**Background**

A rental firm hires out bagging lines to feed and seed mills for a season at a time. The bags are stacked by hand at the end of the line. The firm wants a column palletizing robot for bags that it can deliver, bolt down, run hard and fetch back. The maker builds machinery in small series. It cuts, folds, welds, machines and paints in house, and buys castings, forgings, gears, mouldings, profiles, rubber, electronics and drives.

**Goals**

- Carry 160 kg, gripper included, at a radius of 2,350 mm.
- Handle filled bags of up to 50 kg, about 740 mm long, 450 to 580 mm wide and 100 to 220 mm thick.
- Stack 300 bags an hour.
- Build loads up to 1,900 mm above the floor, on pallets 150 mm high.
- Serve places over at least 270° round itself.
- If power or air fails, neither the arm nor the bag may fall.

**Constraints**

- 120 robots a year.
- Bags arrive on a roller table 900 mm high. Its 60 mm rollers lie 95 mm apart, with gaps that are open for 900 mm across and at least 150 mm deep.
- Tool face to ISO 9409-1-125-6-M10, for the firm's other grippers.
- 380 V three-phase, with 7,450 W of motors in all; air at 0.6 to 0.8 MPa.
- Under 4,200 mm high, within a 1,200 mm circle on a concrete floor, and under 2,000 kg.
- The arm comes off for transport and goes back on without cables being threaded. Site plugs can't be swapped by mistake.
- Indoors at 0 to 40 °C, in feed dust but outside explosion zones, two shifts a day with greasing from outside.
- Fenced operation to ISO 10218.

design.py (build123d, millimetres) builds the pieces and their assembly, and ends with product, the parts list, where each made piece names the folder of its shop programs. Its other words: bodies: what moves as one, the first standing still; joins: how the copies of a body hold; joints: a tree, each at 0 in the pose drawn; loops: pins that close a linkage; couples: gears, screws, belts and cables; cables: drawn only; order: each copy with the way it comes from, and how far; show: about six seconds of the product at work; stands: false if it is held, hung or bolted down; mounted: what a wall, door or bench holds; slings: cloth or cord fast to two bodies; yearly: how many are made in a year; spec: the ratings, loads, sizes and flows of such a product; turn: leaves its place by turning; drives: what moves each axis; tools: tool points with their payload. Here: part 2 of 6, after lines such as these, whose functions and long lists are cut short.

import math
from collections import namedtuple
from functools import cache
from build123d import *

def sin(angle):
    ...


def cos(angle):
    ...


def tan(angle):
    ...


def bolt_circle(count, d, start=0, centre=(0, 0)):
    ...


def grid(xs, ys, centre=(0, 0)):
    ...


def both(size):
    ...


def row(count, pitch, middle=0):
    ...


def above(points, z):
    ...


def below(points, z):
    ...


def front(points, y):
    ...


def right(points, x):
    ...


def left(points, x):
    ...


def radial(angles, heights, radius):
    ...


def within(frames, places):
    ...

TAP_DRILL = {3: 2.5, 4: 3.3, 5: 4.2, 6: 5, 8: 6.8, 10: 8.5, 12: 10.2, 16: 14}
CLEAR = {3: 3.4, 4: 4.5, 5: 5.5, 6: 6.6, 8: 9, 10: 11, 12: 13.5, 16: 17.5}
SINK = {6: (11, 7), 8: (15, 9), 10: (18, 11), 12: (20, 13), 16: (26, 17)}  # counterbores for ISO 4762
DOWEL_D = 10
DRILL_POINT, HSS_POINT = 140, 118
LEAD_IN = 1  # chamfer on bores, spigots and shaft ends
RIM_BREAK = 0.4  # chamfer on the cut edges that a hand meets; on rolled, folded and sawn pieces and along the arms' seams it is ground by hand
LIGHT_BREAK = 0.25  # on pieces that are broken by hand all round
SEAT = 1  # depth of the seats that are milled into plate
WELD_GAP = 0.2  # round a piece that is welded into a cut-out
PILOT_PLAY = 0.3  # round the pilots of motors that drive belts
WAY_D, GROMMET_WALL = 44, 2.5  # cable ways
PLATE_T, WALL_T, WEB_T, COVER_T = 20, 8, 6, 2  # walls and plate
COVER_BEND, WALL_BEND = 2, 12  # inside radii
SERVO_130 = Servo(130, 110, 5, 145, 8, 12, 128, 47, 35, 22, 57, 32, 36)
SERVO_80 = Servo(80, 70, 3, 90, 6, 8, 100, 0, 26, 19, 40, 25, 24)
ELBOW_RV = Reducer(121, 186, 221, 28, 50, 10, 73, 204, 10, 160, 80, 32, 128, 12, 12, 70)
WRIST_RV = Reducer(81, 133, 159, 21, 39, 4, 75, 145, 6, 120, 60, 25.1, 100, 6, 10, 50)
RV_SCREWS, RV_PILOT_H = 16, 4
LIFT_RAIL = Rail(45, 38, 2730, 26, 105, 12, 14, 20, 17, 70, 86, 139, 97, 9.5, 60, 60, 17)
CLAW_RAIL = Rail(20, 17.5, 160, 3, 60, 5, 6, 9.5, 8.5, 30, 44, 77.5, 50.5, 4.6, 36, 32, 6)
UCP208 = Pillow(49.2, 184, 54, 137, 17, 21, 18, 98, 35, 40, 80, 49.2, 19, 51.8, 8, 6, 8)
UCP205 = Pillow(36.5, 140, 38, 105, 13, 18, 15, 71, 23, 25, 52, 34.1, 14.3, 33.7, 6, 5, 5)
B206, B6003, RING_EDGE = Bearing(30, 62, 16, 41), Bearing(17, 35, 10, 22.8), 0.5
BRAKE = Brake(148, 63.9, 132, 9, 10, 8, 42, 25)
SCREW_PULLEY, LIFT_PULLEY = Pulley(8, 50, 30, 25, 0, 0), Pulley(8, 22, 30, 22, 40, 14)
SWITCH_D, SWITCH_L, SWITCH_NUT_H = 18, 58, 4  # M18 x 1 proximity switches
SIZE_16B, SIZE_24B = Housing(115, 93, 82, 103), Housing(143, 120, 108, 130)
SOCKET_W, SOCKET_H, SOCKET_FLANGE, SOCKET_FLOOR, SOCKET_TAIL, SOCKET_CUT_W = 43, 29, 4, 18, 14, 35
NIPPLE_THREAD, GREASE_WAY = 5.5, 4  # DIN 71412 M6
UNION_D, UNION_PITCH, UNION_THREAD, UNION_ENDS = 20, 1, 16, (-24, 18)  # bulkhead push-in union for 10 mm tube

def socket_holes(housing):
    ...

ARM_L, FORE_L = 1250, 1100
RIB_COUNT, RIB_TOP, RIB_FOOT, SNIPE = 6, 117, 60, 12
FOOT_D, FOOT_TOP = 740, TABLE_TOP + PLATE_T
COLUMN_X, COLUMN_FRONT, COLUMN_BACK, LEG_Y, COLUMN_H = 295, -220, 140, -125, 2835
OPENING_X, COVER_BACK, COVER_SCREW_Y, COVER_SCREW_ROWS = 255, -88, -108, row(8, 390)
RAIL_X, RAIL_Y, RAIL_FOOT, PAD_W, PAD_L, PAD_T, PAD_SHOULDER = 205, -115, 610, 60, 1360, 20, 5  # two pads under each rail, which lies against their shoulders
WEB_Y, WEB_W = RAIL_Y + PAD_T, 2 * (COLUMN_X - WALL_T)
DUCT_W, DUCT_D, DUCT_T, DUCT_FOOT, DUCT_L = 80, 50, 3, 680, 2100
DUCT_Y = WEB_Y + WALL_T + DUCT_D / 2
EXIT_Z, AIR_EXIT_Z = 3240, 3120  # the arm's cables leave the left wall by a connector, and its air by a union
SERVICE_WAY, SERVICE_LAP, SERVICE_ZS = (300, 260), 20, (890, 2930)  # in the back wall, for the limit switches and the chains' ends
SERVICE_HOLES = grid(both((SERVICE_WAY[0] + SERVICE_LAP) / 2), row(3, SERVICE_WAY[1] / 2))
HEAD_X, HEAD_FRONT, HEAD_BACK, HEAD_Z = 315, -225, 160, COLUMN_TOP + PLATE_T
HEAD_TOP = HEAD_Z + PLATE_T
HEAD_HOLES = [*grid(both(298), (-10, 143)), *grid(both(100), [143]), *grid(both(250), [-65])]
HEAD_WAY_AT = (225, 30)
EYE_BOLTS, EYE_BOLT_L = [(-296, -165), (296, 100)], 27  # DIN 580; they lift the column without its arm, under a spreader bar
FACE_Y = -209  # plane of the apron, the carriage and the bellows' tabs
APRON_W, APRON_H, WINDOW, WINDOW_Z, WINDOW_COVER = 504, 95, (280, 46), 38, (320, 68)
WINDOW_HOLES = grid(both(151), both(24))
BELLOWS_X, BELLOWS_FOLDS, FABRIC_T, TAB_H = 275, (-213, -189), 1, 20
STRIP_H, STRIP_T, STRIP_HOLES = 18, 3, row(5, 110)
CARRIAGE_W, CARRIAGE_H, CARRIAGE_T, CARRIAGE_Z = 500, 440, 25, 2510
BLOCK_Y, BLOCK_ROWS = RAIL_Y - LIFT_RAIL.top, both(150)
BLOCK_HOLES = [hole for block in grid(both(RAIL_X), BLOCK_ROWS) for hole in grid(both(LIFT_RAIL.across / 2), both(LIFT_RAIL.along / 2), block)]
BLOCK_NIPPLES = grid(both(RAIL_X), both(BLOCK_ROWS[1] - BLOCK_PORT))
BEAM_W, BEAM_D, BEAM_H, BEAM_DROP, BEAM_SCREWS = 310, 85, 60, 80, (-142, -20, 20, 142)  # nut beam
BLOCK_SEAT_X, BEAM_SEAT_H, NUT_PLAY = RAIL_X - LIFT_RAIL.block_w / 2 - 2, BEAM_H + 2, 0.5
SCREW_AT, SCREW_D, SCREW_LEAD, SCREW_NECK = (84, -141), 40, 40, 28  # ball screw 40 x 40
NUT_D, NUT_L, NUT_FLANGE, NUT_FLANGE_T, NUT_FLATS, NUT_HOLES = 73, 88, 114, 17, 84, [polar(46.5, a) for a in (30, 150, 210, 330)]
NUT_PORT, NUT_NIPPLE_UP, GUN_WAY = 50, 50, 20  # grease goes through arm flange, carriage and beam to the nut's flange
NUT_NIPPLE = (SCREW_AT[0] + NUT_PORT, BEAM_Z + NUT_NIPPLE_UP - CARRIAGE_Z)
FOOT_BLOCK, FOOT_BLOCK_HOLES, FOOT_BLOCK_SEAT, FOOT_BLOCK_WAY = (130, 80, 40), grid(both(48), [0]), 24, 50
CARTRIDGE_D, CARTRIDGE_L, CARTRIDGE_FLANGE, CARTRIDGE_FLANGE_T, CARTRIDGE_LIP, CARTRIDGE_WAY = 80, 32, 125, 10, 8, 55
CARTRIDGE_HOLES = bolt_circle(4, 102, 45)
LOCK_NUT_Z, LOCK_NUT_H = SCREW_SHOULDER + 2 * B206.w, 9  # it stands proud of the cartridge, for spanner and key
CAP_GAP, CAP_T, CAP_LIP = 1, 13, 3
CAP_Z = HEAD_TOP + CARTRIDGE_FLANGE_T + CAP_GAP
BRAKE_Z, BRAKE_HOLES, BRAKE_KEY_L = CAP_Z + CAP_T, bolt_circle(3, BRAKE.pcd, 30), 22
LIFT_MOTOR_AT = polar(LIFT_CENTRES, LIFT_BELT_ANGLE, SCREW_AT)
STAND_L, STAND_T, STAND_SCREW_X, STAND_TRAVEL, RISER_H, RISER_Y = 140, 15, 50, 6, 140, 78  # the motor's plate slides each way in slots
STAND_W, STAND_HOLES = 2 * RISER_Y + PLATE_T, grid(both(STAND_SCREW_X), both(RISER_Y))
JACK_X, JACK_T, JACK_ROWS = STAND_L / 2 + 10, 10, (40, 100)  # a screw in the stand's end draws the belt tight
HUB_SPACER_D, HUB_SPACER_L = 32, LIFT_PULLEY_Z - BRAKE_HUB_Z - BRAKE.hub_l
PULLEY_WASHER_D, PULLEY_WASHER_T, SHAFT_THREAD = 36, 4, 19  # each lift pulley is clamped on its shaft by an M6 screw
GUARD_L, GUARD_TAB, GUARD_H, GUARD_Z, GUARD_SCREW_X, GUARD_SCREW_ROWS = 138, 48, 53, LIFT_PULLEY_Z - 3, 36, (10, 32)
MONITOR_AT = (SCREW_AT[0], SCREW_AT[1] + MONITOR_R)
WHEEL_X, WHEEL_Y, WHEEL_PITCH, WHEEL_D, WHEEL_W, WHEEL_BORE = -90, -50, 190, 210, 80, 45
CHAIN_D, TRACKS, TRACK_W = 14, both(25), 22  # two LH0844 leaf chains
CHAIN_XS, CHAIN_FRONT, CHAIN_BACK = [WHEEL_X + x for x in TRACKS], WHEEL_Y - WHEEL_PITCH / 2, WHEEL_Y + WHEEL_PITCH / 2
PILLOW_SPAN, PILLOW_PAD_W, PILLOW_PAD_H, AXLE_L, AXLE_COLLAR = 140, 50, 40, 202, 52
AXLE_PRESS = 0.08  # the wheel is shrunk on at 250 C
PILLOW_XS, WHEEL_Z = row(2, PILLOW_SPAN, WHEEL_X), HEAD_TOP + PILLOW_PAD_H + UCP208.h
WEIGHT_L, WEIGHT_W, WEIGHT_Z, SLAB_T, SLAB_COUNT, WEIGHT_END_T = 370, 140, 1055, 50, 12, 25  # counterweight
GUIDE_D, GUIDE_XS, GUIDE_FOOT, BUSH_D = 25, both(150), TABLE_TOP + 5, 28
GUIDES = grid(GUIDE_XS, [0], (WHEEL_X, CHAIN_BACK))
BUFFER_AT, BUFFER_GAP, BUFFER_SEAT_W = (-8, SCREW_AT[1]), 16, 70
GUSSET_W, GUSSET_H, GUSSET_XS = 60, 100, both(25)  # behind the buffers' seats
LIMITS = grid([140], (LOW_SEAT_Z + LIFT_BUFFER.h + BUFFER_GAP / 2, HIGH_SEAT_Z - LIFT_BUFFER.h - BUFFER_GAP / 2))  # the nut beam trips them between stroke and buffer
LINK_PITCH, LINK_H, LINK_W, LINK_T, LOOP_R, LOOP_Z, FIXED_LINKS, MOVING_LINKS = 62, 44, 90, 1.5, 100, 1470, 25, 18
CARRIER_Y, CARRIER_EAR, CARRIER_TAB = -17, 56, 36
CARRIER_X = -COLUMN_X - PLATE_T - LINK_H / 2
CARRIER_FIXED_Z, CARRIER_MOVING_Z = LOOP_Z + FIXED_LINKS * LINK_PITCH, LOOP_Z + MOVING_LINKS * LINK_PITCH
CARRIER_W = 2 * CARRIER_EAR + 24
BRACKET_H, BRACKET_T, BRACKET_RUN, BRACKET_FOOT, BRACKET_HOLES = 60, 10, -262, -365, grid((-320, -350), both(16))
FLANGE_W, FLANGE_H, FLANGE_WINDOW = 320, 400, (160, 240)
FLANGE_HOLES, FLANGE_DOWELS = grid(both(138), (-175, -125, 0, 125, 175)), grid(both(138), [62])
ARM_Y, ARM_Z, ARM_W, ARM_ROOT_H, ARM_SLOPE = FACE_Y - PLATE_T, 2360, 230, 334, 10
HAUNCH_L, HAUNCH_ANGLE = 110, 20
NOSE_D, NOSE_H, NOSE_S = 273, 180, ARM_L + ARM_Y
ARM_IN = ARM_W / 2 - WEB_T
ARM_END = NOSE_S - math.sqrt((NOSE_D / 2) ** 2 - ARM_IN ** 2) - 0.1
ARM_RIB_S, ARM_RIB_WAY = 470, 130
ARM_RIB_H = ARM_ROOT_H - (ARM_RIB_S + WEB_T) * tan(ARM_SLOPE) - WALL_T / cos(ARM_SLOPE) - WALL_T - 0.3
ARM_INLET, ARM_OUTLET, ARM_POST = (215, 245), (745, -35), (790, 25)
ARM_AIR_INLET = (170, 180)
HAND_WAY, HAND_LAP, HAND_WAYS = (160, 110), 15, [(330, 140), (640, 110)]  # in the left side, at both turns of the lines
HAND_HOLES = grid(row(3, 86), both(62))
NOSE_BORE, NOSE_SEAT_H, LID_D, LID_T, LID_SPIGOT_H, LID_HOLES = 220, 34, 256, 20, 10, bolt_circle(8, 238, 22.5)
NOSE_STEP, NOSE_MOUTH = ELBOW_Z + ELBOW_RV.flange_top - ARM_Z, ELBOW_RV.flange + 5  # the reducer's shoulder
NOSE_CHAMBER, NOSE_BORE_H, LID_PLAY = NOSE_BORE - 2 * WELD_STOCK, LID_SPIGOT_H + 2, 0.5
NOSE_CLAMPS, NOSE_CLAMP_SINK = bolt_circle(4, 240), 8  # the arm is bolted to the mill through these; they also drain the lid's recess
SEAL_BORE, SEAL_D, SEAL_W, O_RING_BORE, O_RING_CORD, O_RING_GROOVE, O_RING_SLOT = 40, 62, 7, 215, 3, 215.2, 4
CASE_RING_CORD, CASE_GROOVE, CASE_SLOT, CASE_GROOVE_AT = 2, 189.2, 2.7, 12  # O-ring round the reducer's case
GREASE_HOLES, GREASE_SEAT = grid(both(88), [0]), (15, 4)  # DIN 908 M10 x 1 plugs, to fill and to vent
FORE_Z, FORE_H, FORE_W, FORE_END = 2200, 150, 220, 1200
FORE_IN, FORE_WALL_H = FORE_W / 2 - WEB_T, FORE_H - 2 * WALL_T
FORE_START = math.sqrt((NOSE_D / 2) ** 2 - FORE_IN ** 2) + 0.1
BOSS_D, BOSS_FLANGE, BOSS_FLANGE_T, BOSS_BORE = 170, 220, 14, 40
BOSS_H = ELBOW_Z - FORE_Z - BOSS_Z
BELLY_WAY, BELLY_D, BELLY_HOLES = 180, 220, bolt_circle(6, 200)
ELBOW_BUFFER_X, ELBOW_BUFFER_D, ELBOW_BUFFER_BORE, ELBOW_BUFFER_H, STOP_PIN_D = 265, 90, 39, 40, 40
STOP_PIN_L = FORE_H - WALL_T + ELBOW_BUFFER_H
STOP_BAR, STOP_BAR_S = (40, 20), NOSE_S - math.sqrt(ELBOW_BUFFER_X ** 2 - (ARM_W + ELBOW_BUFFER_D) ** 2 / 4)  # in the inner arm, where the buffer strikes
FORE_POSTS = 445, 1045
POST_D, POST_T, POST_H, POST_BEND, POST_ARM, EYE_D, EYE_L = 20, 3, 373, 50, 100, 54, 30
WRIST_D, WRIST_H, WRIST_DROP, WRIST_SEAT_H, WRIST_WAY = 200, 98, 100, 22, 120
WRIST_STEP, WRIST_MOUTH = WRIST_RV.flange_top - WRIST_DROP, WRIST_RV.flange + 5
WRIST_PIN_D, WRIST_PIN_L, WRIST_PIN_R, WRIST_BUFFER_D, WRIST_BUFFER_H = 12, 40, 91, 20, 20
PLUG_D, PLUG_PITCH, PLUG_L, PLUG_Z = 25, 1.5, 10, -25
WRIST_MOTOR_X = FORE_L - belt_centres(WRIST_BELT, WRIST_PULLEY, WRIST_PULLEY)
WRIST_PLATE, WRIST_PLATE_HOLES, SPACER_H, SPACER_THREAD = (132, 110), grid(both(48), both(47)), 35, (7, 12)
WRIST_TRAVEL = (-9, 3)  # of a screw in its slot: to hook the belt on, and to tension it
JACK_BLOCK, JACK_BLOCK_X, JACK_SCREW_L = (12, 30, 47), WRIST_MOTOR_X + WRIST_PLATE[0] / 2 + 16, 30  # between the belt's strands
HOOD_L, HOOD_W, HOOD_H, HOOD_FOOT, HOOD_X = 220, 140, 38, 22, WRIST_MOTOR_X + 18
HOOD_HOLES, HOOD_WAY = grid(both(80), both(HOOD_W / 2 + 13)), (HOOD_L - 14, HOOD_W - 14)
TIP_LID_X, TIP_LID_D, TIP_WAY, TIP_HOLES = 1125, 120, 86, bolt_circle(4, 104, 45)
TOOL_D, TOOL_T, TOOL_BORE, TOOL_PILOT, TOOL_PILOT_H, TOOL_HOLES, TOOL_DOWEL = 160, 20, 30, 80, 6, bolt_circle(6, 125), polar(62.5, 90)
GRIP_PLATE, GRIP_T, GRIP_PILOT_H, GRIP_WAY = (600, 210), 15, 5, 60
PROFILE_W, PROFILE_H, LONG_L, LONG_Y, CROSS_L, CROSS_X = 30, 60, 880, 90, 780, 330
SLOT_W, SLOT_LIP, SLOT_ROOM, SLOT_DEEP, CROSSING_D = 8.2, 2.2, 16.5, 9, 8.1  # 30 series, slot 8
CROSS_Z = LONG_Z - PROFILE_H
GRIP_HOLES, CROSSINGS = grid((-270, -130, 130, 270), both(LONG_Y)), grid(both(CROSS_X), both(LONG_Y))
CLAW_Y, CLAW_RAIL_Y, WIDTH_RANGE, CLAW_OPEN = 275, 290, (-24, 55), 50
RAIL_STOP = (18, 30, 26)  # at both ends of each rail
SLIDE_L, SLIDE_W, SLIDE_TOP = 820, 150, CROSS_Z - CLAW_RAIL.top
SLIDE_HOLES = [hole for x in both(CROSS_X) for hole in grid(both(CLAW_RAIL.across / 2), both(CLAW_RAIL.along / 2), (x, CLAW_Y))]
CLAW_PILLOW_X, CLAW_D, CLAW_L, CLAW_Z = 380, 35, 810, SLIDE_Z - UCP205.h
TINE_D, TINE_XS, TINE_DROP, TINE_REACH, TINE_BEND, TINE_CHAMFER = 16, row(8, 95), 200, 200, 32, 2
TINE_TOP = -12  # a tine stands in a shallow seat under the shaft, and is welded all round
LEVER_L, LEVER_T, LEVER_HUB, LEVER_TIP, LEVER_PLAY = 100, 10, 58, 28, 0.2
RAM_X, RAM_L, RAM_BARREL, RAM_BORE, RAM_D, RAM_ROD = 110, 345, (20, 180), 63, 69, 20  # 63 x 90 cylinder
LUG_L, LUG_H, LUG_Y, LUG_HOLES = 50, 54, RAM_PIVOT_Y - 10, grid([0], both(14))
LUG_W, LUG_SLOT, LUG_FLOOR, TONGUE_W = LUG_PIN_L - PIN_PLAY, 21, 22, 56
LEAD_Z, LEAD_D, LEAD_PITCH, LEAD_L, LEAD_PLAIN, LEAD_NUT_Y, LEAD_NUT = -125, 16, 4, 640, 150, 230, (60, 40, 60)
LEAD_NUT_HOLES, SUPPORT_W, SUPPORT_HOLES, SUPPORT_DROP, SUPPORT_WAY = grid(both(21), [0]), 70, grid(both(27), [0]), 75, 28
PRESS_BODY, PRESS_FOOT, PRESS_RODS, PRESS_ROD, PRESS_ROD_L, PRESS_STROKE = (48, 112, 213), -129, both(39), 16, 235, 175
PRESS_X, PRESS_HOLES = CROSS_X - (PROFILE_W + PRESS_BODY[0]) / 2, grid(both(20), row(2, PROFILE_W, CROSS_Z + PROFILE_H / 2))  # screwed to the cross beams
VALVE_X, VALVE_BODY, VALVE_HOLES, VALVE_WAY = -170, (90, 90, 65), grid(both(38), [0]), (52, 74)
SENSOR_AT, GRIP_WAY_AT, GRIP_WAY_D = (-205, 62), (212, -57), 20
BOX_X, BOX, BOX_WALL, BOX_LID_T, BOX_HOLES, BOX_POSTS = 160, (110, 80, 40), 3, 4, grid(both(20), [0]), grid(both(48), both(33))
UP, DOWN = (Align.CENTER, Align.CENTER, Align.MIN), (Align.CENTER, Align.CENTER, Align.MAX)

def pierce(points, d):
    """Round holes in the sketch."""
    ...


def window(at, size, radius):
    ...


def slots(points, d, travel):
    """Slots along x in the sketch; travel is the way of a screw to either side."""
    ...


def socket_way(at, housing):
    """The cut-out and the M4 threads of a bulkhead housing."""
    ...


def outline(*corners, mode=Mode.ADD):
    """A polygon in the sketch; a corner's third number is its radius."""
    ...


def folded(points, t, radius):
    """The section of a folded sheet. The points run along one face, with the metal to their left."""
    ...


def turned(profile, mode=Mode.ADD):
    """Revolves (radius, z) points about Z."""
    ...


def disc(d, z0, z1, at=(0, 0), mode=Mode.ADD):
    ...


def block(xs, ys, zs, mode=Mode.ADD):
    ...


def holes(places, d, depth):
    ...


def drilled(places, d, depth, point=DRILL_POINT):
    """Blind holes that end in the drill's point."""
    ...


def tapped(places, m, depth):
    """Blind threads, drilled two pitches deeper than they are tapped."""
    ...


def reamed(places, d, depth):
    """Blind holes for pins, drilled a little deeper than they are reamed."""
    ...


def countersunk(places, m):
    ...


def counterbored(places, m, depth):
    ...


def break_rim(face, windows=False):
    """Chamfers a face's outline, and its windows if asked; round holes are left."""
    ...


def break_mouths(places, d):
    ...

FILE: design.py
def make_column_shell():
    screws = grid([COVER_SCREW_Y], COVER_SCREW_ROWS, (0, COLUMN_H / 2))
    with BuildPart() as shell:
        with BuildSketch():
            folded([(COLUMN_X, LEG_Y), (COLUMN_X, COLUMN_BACK), (-COLUMN_X, COLUMN_BACK), (-COLUMN_X, LEG_Y)], WALL_T, WALL_BEND)
        extrude(amount=COLUMN_H)
        holes(right(screws, COLUMN_X) + left(screws, -COLUMN_X), 6, WALL_T)
        holes(left([(DUCT_Y, AIR_EXIT_Z - FOOT_TOP)], -COLUMN_X), UNION_D, WALL_T)
        with BuildSketch(Plane((-COLUMN_X, DUCT_Y, EXIT_Z - FOOT_TOP), (0, 0, 1), (1, 0, 0))):
            RectangleRounded(SIZE_24B.cut, SOCKET_CUT_W, 2)
            with Locations(*socket_holes(SIZE_24B)):
                Circle(4 / 2)
        extrude(amount=WALL_T, mode=Mode.SUBTRACT)
        for z in SERVICE_ZS:
            with BuildSketch(Plane((0, COLUMN_BACK, z - FOOT_TOP), (1, 0, 0), (0, -1, 0))):
                RectangleRounded(*SERVICE_WAY, 30)
                with Locations(*SERVICE_HOLES):
                    Circle(6 / 2)
            extrude(amount=WALL_T, mode=Mode.SUBTRACT)
    return shell.part


def flat_cover(way, lap, screws, m):
    with BuildPart() as cover:
        with BuildSketch():
            RectangleRounded(*(size + 2 * lap for size in way), 10)
            pierce(screws, CLEAR[m])
        extrude(amount=COVER_T)
        break_rim(cover.faces().sort_by(Axis.Z)[-1])
    return cover.part


@cache
def make_service_cover():
    return flat_cover(SERVICE_WAY, SERVICE_LAP, SERVICE_HOLES, 6)


def make_column_web():
    with BuildPart() as web:
        with BuildSketch():
            Rectangle(WEB_W, COLUMN_H, align=(Align.CENTER, Align.MIN))
            pierce([(x, z - FOOT_TOP) for x, z in LIMITS], SWITCH_D)
        extrude(amount=WALL_T)
    return web.part


@cache
def make_rail_pad():
    with BuildPart() as pad:
        with BuildSketch():
            Rectangle(PAD_L, PAD_W)
            pierce(grid(row(LIFT_RAIL.count // 2, LIFT_RAIL.pitch), [0]), LIFT_RAIL.screw)
        extrude(amount=PAD_T)
        block(both(PAD_L / 2), (LIFT_RAIL.w / 2, PAD_W / 2), (PAD_T, PAD_T + PAD_SHOULDER))
    return pad.part


@cache
def make_cable_duct():
    with BuildPart() as duct:
        with BuildSketch():
            RectangleRounded(DUCT_W, DUCT_D, 2 * DUCT_T)
            window((0, 0), (DUCT_W - 2 * DUCT_T, DUCT_D - 2 * DUCT_T), DUCT_T)
        extrude(amount=DUCT_L)
    return duct.part


@cache
def make_buffer_seat():
    root, half = WEB_Y - BUFFER_AT[1], BUFFER_SEAT_W / 2
    with BuildPart() as seat:
        with BuildSketch():
            outline((-half, root), (-half, -30, 10), (half, -30, 10), (half, root))
            pierce([(0, 0)], 10)
        extrude(amount=PLATE_T)
    return seat.part


@cache
def make_buffer_gusset():
    with BuildPart() as gusset:
        with BuildSketch():
            outline((SNIPE, 0), (GUSSET_W, 0), (GUSSET_W, SNIPE), (SNIPE, GUSSET_H), (0, GUSSET_H), (0, SNIPE))
        extrude(amount=WALL_T)
    return gusset.part


def make_carrier_pad():
    with BuildPart() as pad:
        with BuildSketch():
            RectangleRounded(CARRIER_W, CARRIER_TAB, 3)
            pierce(grid(both(CARRIER_EAR), [0]), 6)
        extrude(amount=PLATE_T)
    return pad.part


def head_outline(notch_x, notch_y):
    outline((-HEAD_X, HEAD_FRONT, 8), (-notch_x, HEAD_FRONT), (-notch_x, notch_y, 2), (notch_x, notch_y, 2), (notch_x, HEAD_FRONT), (HEAD_X, HEAD_FRONT, 8),
            (HEAD_X, HEAD_BACK, 8), (-HEAD_X, HEAD_BACK, 8))


def make_top_frame():
    with BuildPart() as frame:
        with BuildSketch():
            head_outline(BELLOWS_X + 2, WEB_Y - 4)
            window((0, CHAIN_BACK), (WEB_W - 14, WEIGHT_W + 24), 10)  # the counterweight goes in here
            pierce(HEAD_HOLES, 12)
            pierce(EYE_BOLTS, CLEAR[16])
        extrude(amount=PLATE_T)
        break_rim(frame.faces().sort_by(Axis.Z)[0])
    return frame.part


def make_apron():
    with BuildPart() as apron:
        with BuildSketch():
            Rectangle(APRON_W, APRON_H, align=(Align.CENTER, Align.MIN))
            window((0, WINDOW_Z), WINDOW, 6)
            pierce([(x, y + WINDOW_Z) for x, y in WINDOW_HOLES], 5)
            pierce(grid(STRIP_HOLES, [APRON_H - TAB_H / 2]), 5)
        extrude(amount=WALL_T)
    return apron.part


def make_apron_cover():
    with BuildPart() as cover:
        with BuildSketch():
            RectangleRounded(*WINDOW_COVER, 4)
            pierce(WINDOW_HOLES, CLEAR[5])
        extrude(amount=COVER_T)
        break_rim(cover.faces().sort_by(Axis.Z)[-1])
    return cover.part


def side_cover_as_folded():
    x = COLUMN_X + COVER_T
    with BuildPart(mode=Mode.PRIVATE) as cover:
        with BuildSketch():
            folded([(OPENING_X, COLUMN_FRONT), (x, COLUMN_FRONT), (x, COVER_BACK)], COVER_T, COVER_BEND)
        extrude(amount=COLUMN_H / 2 - 1, both=True)
        holes(right(grid([COVER_SCREW_Y], COVER_SCREW_ROWS), x), CLEAR[6], COVER_T)
    return cover.part


@cache
def make_side_cover():
    with BuildPart() as cover:
        add(side_cover_as_folded())
        lips = cover.faces().sort_by(Axis.X)[0], cover.faces().sort_by(Axis.Y)[-1]
        chamfer([edge for lip in lips for edge in lip.edges().filter_by(Axis.Z)], RIM_BREAK)
    return cover.part


@cache
def make_clamp_strip():
    with BuildPart() as strip:
        with BuildSketch():
            RectangleRounded(CARRIAGE_W, STRIP_H, 2)
            pierce(grid(STRIP_HOLES, [0]), CLEAR[5])
        extrude(amount=STRIP_T)
        break_rim(strip.faces().sort_by(Axis.Z)[-1])
    return strip.part


def make_head_plate():
    with BuildPart() as plate:
        with BuildSketch():
            head_outline(OPENING_X - 2, FACE_Y)
            window((WHEEL_X, WHEEL_Y), (WHEEL_W + 10, WHEEL_D + 14), 8)
            pierce([SCREW_AT], CARTRIDGE_D)
            pierce([HEAD_WAY_AT], WAY_D)
            pierce(HEAD_HOLES, CLEAR[12])
            pierce(EYE_BOLTS, 16)
            pierce(GUIDES, CLEAR[10])
            pierce([(SCREW_AT[0] + x, SCREW_AT[1] + y) for x, y in CARTRIDGE_HOLES], 8)
            pierce(grid(PILLOW_XS, row(2, UCP208.bolts, WHEEL_Y)), 16)
        extrude(amount=PLATE_T)
        break_rim(plate.faces().sort_by(Axis.Z)[-1])
        counterbored(within(Pos(*LIFT_MOTOR_AT), below(STAND_HOLES, 0)), 8, PLATE_T)
        tapped(front(grid(STRIP_HOLES, [PLATE_T / 2]), FACE_Y), 5, 10)
    return plate.part


# ---------------------------------------------------------------- pieces of the lift

def make_foot_block():
    height, r = FOOT_BLOCK[2], B206.d / 2
    with BuildPart() as housing:
        Box(*FOOT_BLOCK, align=UP)
        disc(FOOT_BLOCK_WAY, 0, height, mode=Mode.SUBTRACT)
        turned([(0, height), (r + LEAD_IN, height), (r, height - LEAD_IN), (r, height - FOOT_BLOCK_SEAT), (0, height - FOOT_BLOCK_SEAT)], Mode.SUBTRACT)
        counterbored(above(FOOT_BLOCK_HOLES, height), 12, height)
    return housing.part


def cartridge_profile():
    r, bore, floor, c = CARTRIDGE_D / 2 - 0.015, B206.d / 2, CARTRIDGE_LIP - CARTRIDGE_L, LEAD_IN
    return [(CARTRIDGE_WAY / 2, -CARTRIDGE_L), (r - c, -CARTRIDGE_L), (r, c - CARTRIDGE_L), (r, 0), (CARTRIDGE_FLANGE / 2, 0), (CARTRIDGE_FLANGE / 2, CARTRIDGE_FLANGE_T - c),
            (CARTRIDGE_FLANGE / 2 - c, CARTRIDGE_FLANGE_T), (bore + c / 2, CARTRIDGE_FLANGE_T), (bore, CARTRIDGE_FLANGE_T - c / 2), (bore, floor), (CARTRIDGE_WAY / 2, floor)]


def make_screw_cartridge():
    with BuildPart() as cartridge:
        turned(cartridge_profile())
        holes(above(CARTRIDGE_HOLES, CARTRIDGE_FLANGE_T), CLEAR[8], CARTRIDGE_FLANGE_T)
    return cartridge.part


def cap_profile():
    r, spigot, way, neck, c = BRAKE.d / 2, B206.d / 2 - 0.04, CARTRIDGE_WAY / 2, SCREW_NECK / 2 + 0.5, LEAD_IN
    low = LOCK_NUT_Z - CAP_Z
    return [(way, low), (spigot - c / 2, low), (spigot, low + c / 2), (spigot, 0), (r, 0), (r, CAP_T - c), (r - c, CAP_T), (neck, CAP_T), (neck, CAP_T - CAP_LIP), (way, CAP_T - CAP_LIP)]


def make_bearing_cap():
    """It carries the brake."""
    with BuildPart() as cap:
        turned(cap_profile())
        counterbored(above(CARTRIDGE_HOLES, CAP_T), 8, CAP_T)
        holes(above(BRAKE_HOLES, CAP_T), 6, CAP_T)
    return cap.part


def hub_spacer_profile():
    r, bore = HUB_SPACER_D / 2, SCREW_PULLEY.bore / 2 + 0.1
    return [(bore, 0), (r, 0), (r, HUB_SPACER_L), (bore, HUB_SPACER_L)]


def make_hub_spacer():
    with BuildPart() as spacer:
        turned(hub_spacer_profile())
    return spacer.part


@cache
def make_pulley_washer():
    with BuildPart() as washer:
        with BuildSketch():
            Circle(PULLEY_WASHER_D / 2)
            pierce([(0, 0)], CLEAR[6])
        extrude(amount=PULLEY_WASHER_T)
    return washer.part


@cache
def make_motor_riser():
    """Its origin lies beside the motor's axis."""
    screws = grid(both(STAND_SCREW_X), [0])
    with BuildPart() as riser:
        block((-STAND_L / 2, JACK_X), both(PLATE_T / 2), (0, RISER_H))
        tapped(above(screws, RISER_H), 10, 22)
        tapped(below(screws, 0), 8, 22)
        tapped(right(grid([0], JACK_ROWS), JACK_X), 8, 18)
        holes(front(grid([GUARD_SCREW_X], GUARD_SCREW_ROWS, (-STAND_L / 2, GUARD_Z - HEAD_TOP)), -PLATE_T / 2), 6, PLATE_T)
    return riser.part


JACK_HOLES, JACK_AT = grid(both(RISER_Y), JACK_ROWS), (0, RISER_H + STAND_T / 2)


def make_jack_plate():
    with BuildPart() as plate:
        with BuildSketch():
            Rectangle(STAND_W, RISER_H + STAND_T, align=(Align.CENTER, Align.MIN))
            pierce(JACK_HOLES, CLEAR[8])
            pierce([JACK_AT], CLEAR[6])
        extrude(amount=JACK_T)
    return plate.part


def make_lift_motor_plate():
    with BuildPart() as plate:
        with BuildSketch():
            RectangleRounded(STAND_L, STAND_W, 3)
            pierce([(0, 0)], SERVO_130.pilot + PILOT_PLAY)
            pierce(bolt_circle(4, SERVO_130.pcd, 45), SERVO_130.screw)
            slots(STAND_HOLES, CLEAR[10], both(STAND_TRAVEL))
        extrude(amount=STAND_T)
        holes(right([(0, STAND_T / 2)], STAND_L / 2), 6, STAND_L / 2)
    return plate.part


GUARD_AT = (LIFT_MOTOR_AT[0] - STAND_L / 2, LIFT_MOTOR_AT[1])


def make_belt_guard():
    """Its origin lies at the risers' end, under the belt."""
    half, top, corner, end = STAND_W / 2 + COVER_T, GUARD_H + COVER_T, COVER_BEND + COVER_T, -STAND_TRAVEL - 1
    with BuildPart() as guard:
        with BuildSketch(Plane.YZ.offset(corner - GUARD_L)):
            folded([(half, 0), (half, top), (-half, top), (-half, 0)], COVER_T, COVER_BEND)
        extrude(amount=GUARD_L - corner + end)
        with BuildSketch(Plane.XZ):
            folded([(-GUARD_L / 2, top), (-GUARD_L, top), (-GUARD_L, 0)], COVER_T, COVER_BEND)
        extrude(amount=half - corner - 1, both=True)
        for side in (-1, 1):
            block((end, GUARD_TAB), (side * half, side * (half - COVER_T)), (0, HEAD_TOP + RISER_H - GUARD_Z - 3))
        holes(front(grid([GUARD_SCREW_X], GUARD_SCREW_ROWS), -half), CLEAR[6], 2 * half)
        holes(above([(MONITOR_AT[0] - GUARD_AT[0], MONITOR_AT[1] - GUARD_AT[1])], top), SWITCH_D + 0.5, COVER_T)
    return guard.part


@cache
def make_pillow_pad():
    with BuildPart() as pad:
        Box(UCP208.length, PILLOW_PAD_W, PILLOW_PAD_H, align=UP)
        holes(above(grid(both(UCP208.bolts / 2), [0]), PILLOW_PAD_H), CLEAR[16], PILLOW_PAD_H)
    return pad.part


def wheel_profile():
    half, r, tread, c = WHEEL_W / 2, WHEEL_D / 2, (WHEEL_PITCH - CHAIN_D) / 2, LEAD_IN
    flank = [(r, TRACK_W / 2 + RIM_BREAK), (r - RIM_BREAK, TRACK_W / 2), (tread, TRACK_W / 2)]
    tracks = [(x, z + side * offset) for z in TRACKS for side in (-1, 1) for x, offset in flank[::-side]]
    return [(WHEEL_BORE / 2 + c, -half), (r - c, -half), (r, c - half), *tracks, (r, half - c), (r - c, half), (WHEEL_BORE / 2, half), (WHEEL_BORE / 2, c - half)]


def make_chain_wheel():
    with BuildPart() as wheel:
        turned(wheel_profile())
    return wheel.part


def axle_profile():
    end, shoulder, half = AXLE_L / 2, PILLOW_SPAN / 2 - UCP208.short, WHEEL_W / 2
    journal, seat, c = UCP208.bore / 2, (WHEEL_BORE + AXLE_PRESS) / 2, LEAD_IN
    return [(0, -end), (journal - c, -end), (journal, c - end), (journal, -shoulder), (AXLE_COLLAR / 2, -shoulder), (AXLE_COLLAR / 2, -half), (seat, -half), (seat, half - 2),
            (seat - 0.5, half), (seat - 0.5, shoulder), (journal, shoulder), (journal, end - c), (journal - c, end), (0, end)]


def make_wheel_axle():
    with BuildPart() as axle:
        turned(axle_profile())
    return axle.part


@cache
def make_weight_slab():
    with BuildPart() as slab:
        with BuildSketch():
            Rectangle(WEIGHT_L, WEIGHT_W)
            with Locations(*grid(both(WEIGHT_L / 2), [0])):
                SlotOverall(120, 50, mode=Mode.SUBTRACT)  # round the guide rods
            pierce(grid(TRACKS, [0]), CLEAR[16])
        extrude(amount=SLAB_T)
    return slab.part


@cache
def make_weight_end():
    with BuildPart() as end:
        with BuildSketch():
            Rectangle(WEIGHT_L, WEIGHT_W)
            pierce(grid(GUIDE_XS, [0]), BUSH_D)
            pierce(grid(TRACKS, [0]), CLEAR[16])
        extrude(amount=WEIGHT_END_T)
    return end.part


@cache
def make_guide_rod():
    with BuildPart() as rod:
        disc(GUIDE_D, 0, HEAD_Z - GUIDE_FOOT)
        tapped(above([(0, 0)], HEAD_Z - GUIDE_FOOT), 10, 24)
    return rod.part


CARRIAGE_SINKS = below(BLOCK_HOLES + grid(BEAM_SCREWS, [BEAM_DROP]), 0)


def make_carriage():
    """Its front lies on z = 0, the seats for the blocks and the nut beam on top."""
    with BuildPart() as carriage:
        with BuildSketch():
            RectangleRounded(CARRIAGE_W, CARRIAGE_H, 3)
            pierce([(x, -z) for x, z in FLANGE_HOLES], 16)
            pierce([(x, -z) for x, z in FLANGE_DOWELS], DOWEL_D)
        extrude(amount=CARRIAGE_T)
        break_rim(carriage.faces().sort_by(Axis.Z)[0])
        with BuildSketch(Plane.XY.offset(CARRIAGE_T)):
            with Locations(*grid(both(CARRIAGE_W / 2), [0])):
                Rectangle(CARRIAGE_W - 2 * BLOCK_SEAT_X, CARRIAGE_H)
            with Locations((0, BEAM_DROP)):
                Rectangle(CARRIAGE_W, BEAM_SEAT_H)
        extrude(amount=-SEAT, mode=Mode.SUBTRACT)
        counterbored(CARRIAGE_SINKS, 12, CARRIAGE_T)
        break_mouths(CARRIAGE_SINKS, SINK[12][0])
        tapped(below(grid(STRIP_HOLES, both((CARRIAGE_H - TAB_H) / 2)), 0), 5, 10)
        nipples = below([(x, -z) for x, z in (*BLOCK_NIPPLES, NUT_NIPPLE)], 0)
        holes(nipples, 6, NIPPLE_THREAD + 2.5)
        holes(nipples, TAP_DRILL[6], CARRIAGE_T)
    return carriage.part


BEAM_GREASE_WAYS = [(front([(NUT_NIPPLE[0], NUT_NIPPLE_UP)], 0)[0], SCREW_AT[1] - BLOCK_Y + GREASE_WAY),
                    (below([(NUT_NIPPLE[0], SCREW_AT[1] - BLOCK_Y)], 0)[0], NUT_NIPPLE_UP + GREASE_WAY)]


def make_nut_beam():
    """Its origin lies under the face that the carriage is screwed to."""
    bore = (SCREW_AT[0], SCREW_AT[1] - BLOCK_Y)
    with BuildPart() as beam:
        block(both(BEAM_W / 2), (0, BEAM_D), (0, BEAM_H))
        disc(NUT_D + NUT_PLAY, 0, BEAM_H, bore, Mode.SUBTRACT)
        holes(below(grid(CHAIN_XS, [CHAIN_FRONT - BLOCK_Y]), 0), CLEAR[16], BEAM_H)
        tapped(below([(bore[0] + x, bore[1] + y) for x, y in NUT_HOLES], 0), 10, 22)
        tapped(front(grid(BEAM_SCREWS, [BEAM_H / 2]), 0), 12, 22)
        for place, depth in BEAM_GREASE_WAYS:
            drilled([place], GREASE_WAY, depth)
    return beam.part


def carrier_bracket_as_folded():
    far = CARRIER_X - 2 * LOOP_R - LINK_H / 2
    with BuildPart(mode=Mode.PRIVATE) as bracket:
        with BuildSketch():
            folded([(-ARM_W / 2, BRACKET_FOOT), (-ARM_W / 2, BRACKET_RUN), (far, BRACKET_RUN), (far, CARRIER_Y + CARRIER_W / 2)], BRACKET_T, WALL_BEND)
        extrude(amount=BRACKET_H / 2, both=True)
        holes(right(BRACKET_HOLES, -ARM_W / 2), CLEAR[6], BRACKET_T)
        holes(right(grid(row(2, 2 * CARRIER_EAR, CARRIER_Y), [0]), far), 6, BRACKET_T)
    return bracket.part


def make_carrier_bracket():
    with BuildPart() as bracket:
        add(carrier_bracket_as_folded())
        ends = [bracket.faces().sort_by(axis)[end] for axis in (Axis.Y, Axis.Z) for end in (0, -1)]
        chamfer([edge for face in ends for edge in face.edges()], LIGHT_BREAK)
    return bracket.part


# ---------------------------------------------------------------- pieces of the inner arm: x from the flange, heights from its underside

def make_arm_flange():
    with BuildPart() as flange:
        with BuildSketch():
            RectangleRounded(FLANGE_W, FLANGE_H, 8)
            window((0, 0), FLANGE_WINDOW, 40)
            pierce(FLANGE_HOLES, CLEAR[16])
            pierce(FLANGE_DOWELS, DOWEL_D)
            pierce([NUT_NIPPLE], GUN_WAY)
        extrude(amount=PLATE_T)
        break_rim(flange.faces().sort_by(Axis.Z)[-1])
    return flange.part


def arm_side_outline():
    outline((0, -HAUNCH_L * tan(HAUNCH_ANGLE)), (HAUNCH_L, 0, WALL_BEND), (ARM_END, 0), (ARM_END, ARM_ROOT_H - ARM_END * tan(ARM_SLOPE)), (0, ARM_ROOT_H))


def make_arm_right_side():
    with BuildPart() as side:
        with BuildSketch():
            arm_side_outline()
        extrude(amount=WEB_T)
        break_rim(side.faces().sort_by(Axis.Z)[0])
    return side.part


def make_arm_left_side():
    with BuildPart() as side:
        with BuildSketch():
            arm_side_outline()
            socket_way(ARM_INLET, SIZE_24B)
            pierce([ARM_AIR_INLET], UNION_D)
            for s, z in HAND_WAYS:
                window((s, z), HAND_WAY, 30)
                pierce([(s + x, z + y) for x, y in HAND_HOLES], 5)
            pierce([(ARM_Y - y, CARRIER_MOVING_Z + z - ARM_Z) for y, z in BRACKET_HOLES], 6)
        extrude(amount=WEB_T)
        break_rim(side.faces().sort_by(Axis.Z)[-1])
    return side.part


@cache
def make_hand_cover():
    return flat_cover(HAND_WAY, HAND_LAP, HAND_HOLES, 5)


def make_stop_bar():
    with BuildPart() as bar:
        Box(STOP_BAR[0], 2 * ARM_IN, STOP_BAR[1], align=UP)
    return bar.part


def along_slope(s):
    """How far along the sloping top plate the middle of its thickness lies at s from the flange."""
    return (s - WALL_T / 2 * sin(ARM_SLOPE)) / cos(ARM_SLOPE)


def make_arm_top():
    horn, middle = (along_slope(s) - WALL_T / 2 * tan(ARM_SLOPE) for s in (ARM_END - 0.1, NOSE_S - NOSE_D / 2 - WELD_GAP))
    with BuildPart() as top:
        with BuildSketch():
            with BuildLine():
                Polyline((horn, ARM_IN), (0, ARM_IN), (0, -ARM_IN), (horn, -ARM_IN))
                ThreePointArc((horn, -ARM_IN), (middle, 0), (horn, ARM_IN))
            make_face()
            pierce([(along_slope(ARM_OUTLET[0]), ARM_OUTLET[1])], WAY_D)
            pierce([(along_slope(ARM_POST[0]), ARM_POST[1])], POST_D + 1.8)
        extrude(amount=WALL_T)
    return top.part


def make_arm_bottom():
    start = WALL_T * sin(HAUNCH_ANGLE)
    with BuildPart() as bottom:
        with BuildSketch(Plane.XZ):
            folded([(start, (start - HAUNCH_L) * tan(HAUNCH_ANGLE)), (HAUNCH_L, 0), (ARM_END, 0)], WALL_T, WALL_BEND)
        extrude(amount=ARM_IN, both=True)
        disc(NOSE_D + 2 * WELD_GAP, 0, WALL_T, (NOSE_S, 0), Mode.SUBTRACT)
    return bottom.part


def make_arm_rib():
    with BuildPart() as rib:
        with BuildSketch():
            Rectangle(2 * ARM_IN, ARM_RIB_H)
            chamfer(vertices(), SNIPE)
            pierce([(0, 0)], ARM_RIB_WAY)
        extrude(amount=WEB_T)
    return rib.part


def nose_profile():
    r, step, pilot, mouth, c = NOSE_D / 2, NOSE_STEP, ELBOW_RV.body / 2, NOSE_MOUTH / 2, LEAD_IN
    rim, bore, lid, (z0, z1) = (LID_D + LID_PLAY) / 2, NOSE_BORE / 2, NOSE_H - LID_T, row(2, CASE_SLOT, step + CASE_GROOVE_AT)
    return [(mouth, 0), (r - RIM_BREAK, 0), (r, RIM_BREAK), (r, NOSE_H - 2), (r - 2, NOSE_H), (rim + RIM_BREAK, NOSE_H), (rim, NOSE_H - RIM_BREAK), (rim, lid),
            (bore + c, lid), (bore, lid - c / tan(30)), (bore, lid - NOSE_BORE_H),
            (NOSE_CHAMBER / 2, lid - NOSE_BORE_H), (NOSE_CHAMBER / 2, step + NOSE_SEAT_H), (pilot, step + NOSE_SEAT_H), (pilot, z1), (CASE_GROOVE / 2, z1), (CASE_GROOVE / 2, z0), (pilot, z0),
            (pilot, step + c), (pilot + c, step), (mouth, step)]


def make_elbow_housing():
    with BuildPart() as housing:
        turned(nose_profile())
        tapped(below(bolt_circle(RV_SCREWS, ELBOW_RV.pcd), NOSE_STEP), ELBOW_RV.screw, 22)
        tapped(above(LID_HOLES, NOSE_H - LID_T), 8, 18)
        holes(above(NOSE_CLAMPS, NOSE_H), CLEAR[8], NOSE_H)
        drilled(above(NOSE_CLAMPS, NOSE_H - LID_T), CLEAR[12], NOSE_CLAMP_SINK, HSS_POINT)
    return housing.part


def lid_profile():
    spigot, groove, low, pilot, c = NOSE_BORE / 2 - 0.025, O_RING_GROOVE / 2, -LID_SPIGOT_H, SERVO_130.pilot / 2, LEAD_IN
    seal, way, (z0, z1) = SEAL_D / 2, SEAL_BORE / 2 + 3, row(2, O_RING_SLOT, low / 2)
    return [(seal + c / 2, low), (spigot - c, low), (spigot, low + c), (spigot, z0), (groove, z0), (groove, z1), (spigot, z1), (spigot, 0), (LID_D / 2, 0),
            (LID_D / 2, LID_T - c), (LID_D / 2 - c, LID_T), (pilot + c, LID_T), (pilot, LID_T - c), (pilot, LID_T - 6), (way, LID_T - 6), (way, low + SEAL_W), (seal, low + SEAL_W), (seal, low + c)]


def make_elbow_lid():
    with BuildPart() as lid:
        turned(lid_profile())
        counterbored(above(LID_HOLES, LID_T), 8, LID_T)
        break_mouths(above(LID_HOLES, LID_T), SINK[8][0])
        holes(above(GREASE_HOLES, LID_T), 10, LID_T + LID_SPIGOT_H)
        holes(above(GREASE_HOLES, LID_T), *GREASE_SEAT)
        tapped(above(bolt_circle(4, SERVO_130.pcd, 45), LID_T), SERVO_130.screw, 16)
    return lid.part


@cache
def make_cable_post():
    with BuildPart() as post:
        with BuildLine(Plane.XZ):
            FilletPolyline((0, 0), (0, POST_H), (POST_ARM, POST_H), radius=POST_BEND)
        with BuildSketch():
            Circle(POST_D / 2)
            pierce([(0, 0)], POST_D - 2 * POST_T)
        sweep()
    return post.part


@cache
def make_post_eye():
    with BuildPart() as eye:
        disc(EYE_D, 0, EYE_L)
        disc(EYE_D - 2 * POST_T, 0, EYE_L, mode=Mode.SUBTRACT)
    return eye.part

# ---------------------------------------------------------------- pieces of the forearm

def forearm_outline():
    Circle(NOSE_D / 2)
    Rectangle(FORE_END, FORE_W, align=(Align.MIN, Align.CENTER))


def make_forearm_top():
    with BuildPart() as top:
        with BuildSketch():
            forearm_outline()
            pierce([(0, 0)], BOSS_D + 2 * WELD_GAP)
            pierce([(ELBOW_BUFFER_X, 0)], STOP_PIN_D + 2 * WELD_GAP)
            pierce(grid(FORE_POSTS, [0]), POST_D + 2 * WELD_GAP)
            window((HOOD_X, 0), HOOD_WAY, 6)
            pierce([(TIP_LID_X, 0)], TIP_WAY)
            pierce([(HOOD_X + x, y) for x, y in HOOD_HOLES] + [(TIP_LID_X + x, y) for x, y in TIP_HOLES], 5)
        extrude(amount=WALL_T)
        break_rim(top.faces().sort_by(Axis.Z)[-1])
    return top.part


def make_forearm_bottom():
    with BuildPart() as bottom:
        with BuildSketch():
            forearm_outline()
            pierce([(0, 0)], BELLY_WAY)
            pierce(BELLY_HOLES, 5)
            pierce([(WRIST_MOTOR_X + x, y) for x, y in WRIST_PLATE_HOLES], 6)
            pierce([(FORE_L, 0)], WRIST_WAY)
        extrude(amount=WALL_T)
        break_rim(bottom.faces().sort_by(Axis.Z)[0])
    return bottom.part


@cache
def make_forearm_side():
    with BuildPart() as side:
        block((FORE_START, FORE_END), (0, FORE_WALL_H), (0, WEB_T))
        chamfer(side.edges().filter_by(Axis.Y), RIM_BREAK)
    return side.part


def make_forearm_end():
    with BuildPart() as end:
        block(both(FORE_IN), (0, FORE_WALL_H), (0, WEB_T))
    return end.part


def make_forearm_barrel():
    with BuildPart() as barrel:
        disc(NOSE_D, 0, FORE_WALL_H)
        disc(NOSE_D - 2 * WALL_T, 0, FORE_WALL_H, mode=Mode.SUBTRACT)
    return barrel.part


def make_stop_pin():
    with BuildPart() as pin:
        disc(STOP_PIN_D, 0, STOP_PIN_L)
    return pin.part


def boss_profile():
    pilot, top, c = ELBOW_RV.pilot / 2 - 0.015, BOSS_H + RV_PILOT_H - 0.5, LEAD_IN
    return [(BOSS_BORE / 2, 0), (BOSS_FLANGE / 2, 0), (BOSS_FLANGE / 2, BOSS_FLANGE_T), (BOSS_D / 2, BOSS_FLANGE_T), (BOSS_D / 2, BOSS_H), (pilot, BOSS_H), (pilot, top - c),
            (pilot - c, top), (BOSS_BORE / 2, top)]


def make_forearm_boss():
    with BuildPart() as boss:
        turned(boss_profile())
        holes(above(bolt_circle(ELBOW_RV.out_count, ELBOW_RV.out_pcd, 15), BOSS_H), CLEAR[ELBOW_RV.out_screw], BOSS_H)
    return boss.part


def round_cover(d, screws):
    with BuildPart() as cover:
        with BuildSketch():
            Circle(d / 2)
            pierce(screws, CLEAR[5])
        extrude(amount=COVER_T)
    return cover.part


def make_belly_cover():
    return round_cover(BELLY_D, BELLY_HOLES)


def make_tip_lid():
    return round_cover(TIP_LID_D, TIP_HOLES)


def wrist_profile():
    r, step, pilot, mouth, c = WRIST_D / 2, WRIST_STEP, WRIST_RV.body / 2, WRIST_MOUTH / 2, LEAD_IN
    return [(mouth, -WRIST_H), (r - 2, -WRIST_H), (r, 2 - WRIST_H), (r, 0), (mouth, 0), (mouth, step + WRIST_SEAT_H), (pilot, step + WRIST_SEAT_H), (pilot, step + c), (pilot + c, step), (mouth, step)]


WRIST_PIN_SEAT = below([(0, WRIST_PIN_R)], -WRIST_H)[0]


def make_wrist_housing():
    with BuildPart() as housing:
        turned(wrist_profile())
        holes(below(bolt_circle(RV_SCREWS, WRIST_RV.pcd), WRIST_STEP), WRIST_RV.screw, WRIST_SEAT_H)
        reamed([WRIST_PIN_SEAT], WRIST_PIN_D, WRIST_PIN_L / 2)
        holes(radial([90], [PLUG_Z], WRIST_D / 2), PLUG_D, 22)
    return housing.part


def make_wrist_motor_plate():
    with BuildPart() as plate:
        with BuildSketch():
            RectangleRounded(*WRIST_PLATE, 6)
            pierce([(0, 0)], SERVO_80.pilot + PILOT_PLAY)
            pierce(bolt_circle(4, SERVO_80.pcd, 45), SERVO_80.screw)
            slots(WRIST_PLATE_HOLES, CLEAR[6], WRIST_TRAVEL)
        extrude(amount=WALL_T)
    return plate.part


def make_jack_block():
    with BuildPart() as jack:
        Box(*JACK_BLOCK, align=UP)
        holes(right([(0, SPACER_H + WALL_T / 2)], JACK_BLOCK[0] / 2), 6, JACK_BLOCK[0])
    return jack.part


def make_wrist_hood():
    half, end, corner = HOOD_W / 2 - COVER_T, HOOD_L / 2, COVER_BEND + COVER_T
    with BuildPart() as hood:
        with BuildSketch(Plane.YZ):
            rim, roof = HOOD_W / 2 + HOOD_FOOT, HOOD_H - COVER_T
            folded([(-rim, 0), (-half, 0), (-half, roof), (half, roof), (half, 0), (rim, 0)], COVER_T, COVER_BEND)
        extrude(amount=end - corner, both=True)
        with BuildSketch(Plane.XZ):
            folded([(end, 1), (end, HOOD_H), (-end, HOOD_H), (-end, 1)], COVER_T, COVER_BEND)
        extrude(amount=HOOD_W / 2 - corner - 1, both=True)
        holes(above(HOOD_HOLES, COVER_T), CLEAR[5], COVER_T)
        with BuildSketch(Plane.YZ.offset(-end)):  # the motor's leads pass here
            RectangleRounded(40, 44, 6)
        extrude(amount=COVER_T, mode=Mode.SUBTRACT)
    return hood.part


def tool_profile():
    r, recess, pilot, top, c = TOOL_D / 2, TOOL_PILOT / 2, WRIST_RV.pilot / 2 - 0.015, TOOL_T + RV_PILOT_H - 0.5, LEAD_IN
    return [(recess + c / 2, 0), (r - c, 0), (r, c), (r, TOOL_T), (pilot, TOOL_T), (pilot, top - c), (pilot - c, top), (TOOL_BORE / 2, top), (TOOL_BORE / 2, TOOL_PILOT_H), (recess, TOOL_PILOT_H), (recess, c / 2)]


TOOL_PIN_SEAT = front([(0, TOOL_T / 2)], -TOOL_D / 2)[0]


def make_tool_flange():
    with BuildPart() as flange:
        turned(tool_profile())
        counterbored(below(bolt_circle(WRIST_RV.out_count, WRIST_RV.out_pcd, 15), 0), WRIST_RV.out_screw, TOOL_T)
        holes(below(TOOL_HOLES, 0), 10, TOOL_T)
        holes(below([TOOL_DOWEL], 0), DOWEL_D, TOOL_T)
        reamed([TOOL_PIN_SEAT], WRIST_PIN_D, WRIST_PIN_L / 2)
    return flange.part


# ---------------------------------------------------------------- pieces of the gripper

def centring_profile():
    r, bore, top, c = TOOL_PILOT / 2 - 0.04, GRIP_WAY / 2, GRIP_PILOT_H + TOOL_PILOT_H - 0.5, LEAD_IN
    return [(bore, 0), (r - c, 0), (r, c), (r, top - c), (r - c, top), (bore, top)]


def make_centring_ring():
    with BuildPart() as ring:
        turned(centring_profile())
    return ring.part


def make_gripper_plate():
    with BuildPart() as plate:
        with BuildSketch():
            RectangleRounded(*GRIP_PLATE, 6)
            pierce([(0, 0)], GRIP_WAY)
            pierce(TOOL_HOLES, CLEAR[10])
            pierce([TOOL_DOWEL], DOWEL_D)
            pierce(GRIP_HOLES, CLEAR[8])
            for x in both(PRESS_X):
                window((x, 0), (PRESS_BODY[0] + 4, PRESS_BODY[1] + 4), 3)
            window((VALVE_X, 0), VALVE_WAY, 8)
            pierce([(VALVE_X + x, y) for x, y in VALVE_HOLES] + [(BOX_X + x, y) for x, y in BOX_HOLES], 5)
            pierce([SENSOR_AT], SWITCH_D)
            pierce([GRIP_WAY_AT], GRIP_WAY_D)
        extrude(amount=GRIP_T)
        for end in (0, -1):
            break_rim(plate.faces().sort_by(Axis.Z)[end], windows=True)
        disc(TOOL_PILOT, GRIP_T - GRIP_PILOT_H, GRIP_T, mode=Mode.SUBTRACT)
    return plate.part


def profile_section():
    """30 x 60 aluminium profile with six slots."""
    half, room = SLOT_W / 2, SLOT_ROOM / 2
    slot = [(half, 0), (half, -SLOT_LIP), (room, -SLOT_LIP), (room, -SLOT_LIP - 2.8), (room - 4, -SLOT_DEEP)]
    with BuildSketch(mode=Mode.PRIVATE) as groove:
        outline(*slot, *[(-x, y) for x, y in slot[::-1]])
    with BuildSketch(mode=Mode.PRIVATE) as section:
        RectangleRounded(PROFILE_W, PROFILE_H, 2)
        mouths = [((0, PROFILE_H / 2), 0), ((0, -PROFILE_H / 2), 180), *[((side * PROFILE_W / 2, y), -90 * side) for side in (-1, 1) for y in both(PROFILE_W / 2)]]
        with Locations(*[Location(at, angle) for at, angle in mouths]):
            add(groove.sketch, mode=Mode.SUBTRACT)
        pierce(grid([0], both(PROFILE_W / 2)), 6.8)
        window((0, 0), (20, 9), 2)
    return section.sketch


@cache
def make_long_beam():
    with BuildPart() as beam:
        with BuildSketch(Plane.YZ):
            add(profile_section())
        extrude(amount=LONG_L / 2, both=True)
        chamfer(beam.faces().filter_by(Axis.X).edges(), RIM_BREAK)
        holes(above(grid(both(CROSS_X), [0]), PROFILE_H / 2), CROSSING_D, PROFILE_H)
    return beam.part


CROSS_BEAM_HOLES = front([(y, z - CROSS_Z - PROFILE_H / 2) for y, z in PRESS_HOLES], -PROFILE_W / 2)


@cache
def make_cross_beam():
    with BuildPart() as beam:
        with BuildSketch(Plane.YZ):
            add(profile_section())
        extrude(amount=CROSS_L / 2, both=True)
        chamfer(beam.faces().filter_by(Axis.X).edges(), RIM_BREAK)
        holes(CROSS_BEAM_HOLES, CROSSING_D, PROFILE_W)
    return beam.part


@cache
def make_rail_stop():
    with BuildPart() as stop:
        Box(*RAIL_STOP, align=UP)
        counterbored(above([(0, 0)], RAIL_STOP[2]), 6, RAIL_STOP[2])
    return stop.part


LUG_SEATS = below([(RAM_X, LUG_Y + y) for _, y in LUG_HOLES], 0)


@cache
def make_claw_slide():
    x, near, far, tongue = SLIDE_L / 2, CLAW_Y - SLIDE_W / 2, CLAW_Y + SLIDE_W / 2, LUG_Y - LUG_L / 2
    t0, t1 = row(2, TONGUE_W, RAM_X)
    with BuildPart() as slide:
        with BuildSketch():
            outline((-x, near, 8), (t0, near, 20), (t0, tongue, 6), (t1, tongue, 6), (t1, near, 20), (x, near, 8), (x, far, 8), (-x, far, 8))
            window((RAM_X, CLAW_Y), (LEVER_T + 8, 104), 5)
            for at, length in ((-165, 200), (205, 120)):
                window((at, CLAW_Y), (length, 70), 20)
            pierce(SLIDE_HOLES, CLEAR[CLAW_RAIL.screw])
            pierce(grid(both(CLAW_PILLOW_X), row(2, UCP205.bolts, CLAW_Y)), 10)
            pierce([(x, LEAD_NUT_Y) for x, _ in LEAD_NUT_HOLES], 6)
        extrude(amount=GRIP_T)
        for end in (0, -1):
            break_rim(slide.faces().sort_by(Axis.Z)[end], windows=True)
        countersunk(LUG_SEATS, 8)  # flush, over the bag
    return slide.part


def claw_profile():
    end, shoulder, journal, r, c = CLAW_L / 2, CLAW_PILLOW_X - UCP205.short, UCP205.bore / 2, CLAW_D / 2, LEAD_IN
    half = [(0, end), (journal - c, end), (journal, end - c), (journal, shoulder), (r - c, shoulder), (r, shoulder - c)]
    return [*[(x, -z) for x, z in half], *half[::-1]]


TINE_SEATS = right(grid([0], TINE_XS), CLAW_D / 2)


@cache
def make_claw_shaft():
    with BuildPart() as shaft:
        turned(claw_profile())
        holes(TINE_SEATS, TINE_D, CLAW_D / 2 + TINE_TOP)
    return shaft.part


@cache
def make_tine():
    with BuildPart() as tine:
        with BuildLine(Plane.YZ):
            FilletPolyline((0, TINE_TOP), (0, -TINE_DROP), (-TINE_REACH, -TINE_DROP), radius=TINE_BEND)
        with BuildSketch(Plane.XY.offset(TINE_TOP)):
            Circle(TINE_D / 2)
        sweep()
        chamfer([face.edge() for face in tine.faces().filter_by(GeomType.PLANE)], TINE_CHAMFER)
    return tine.part
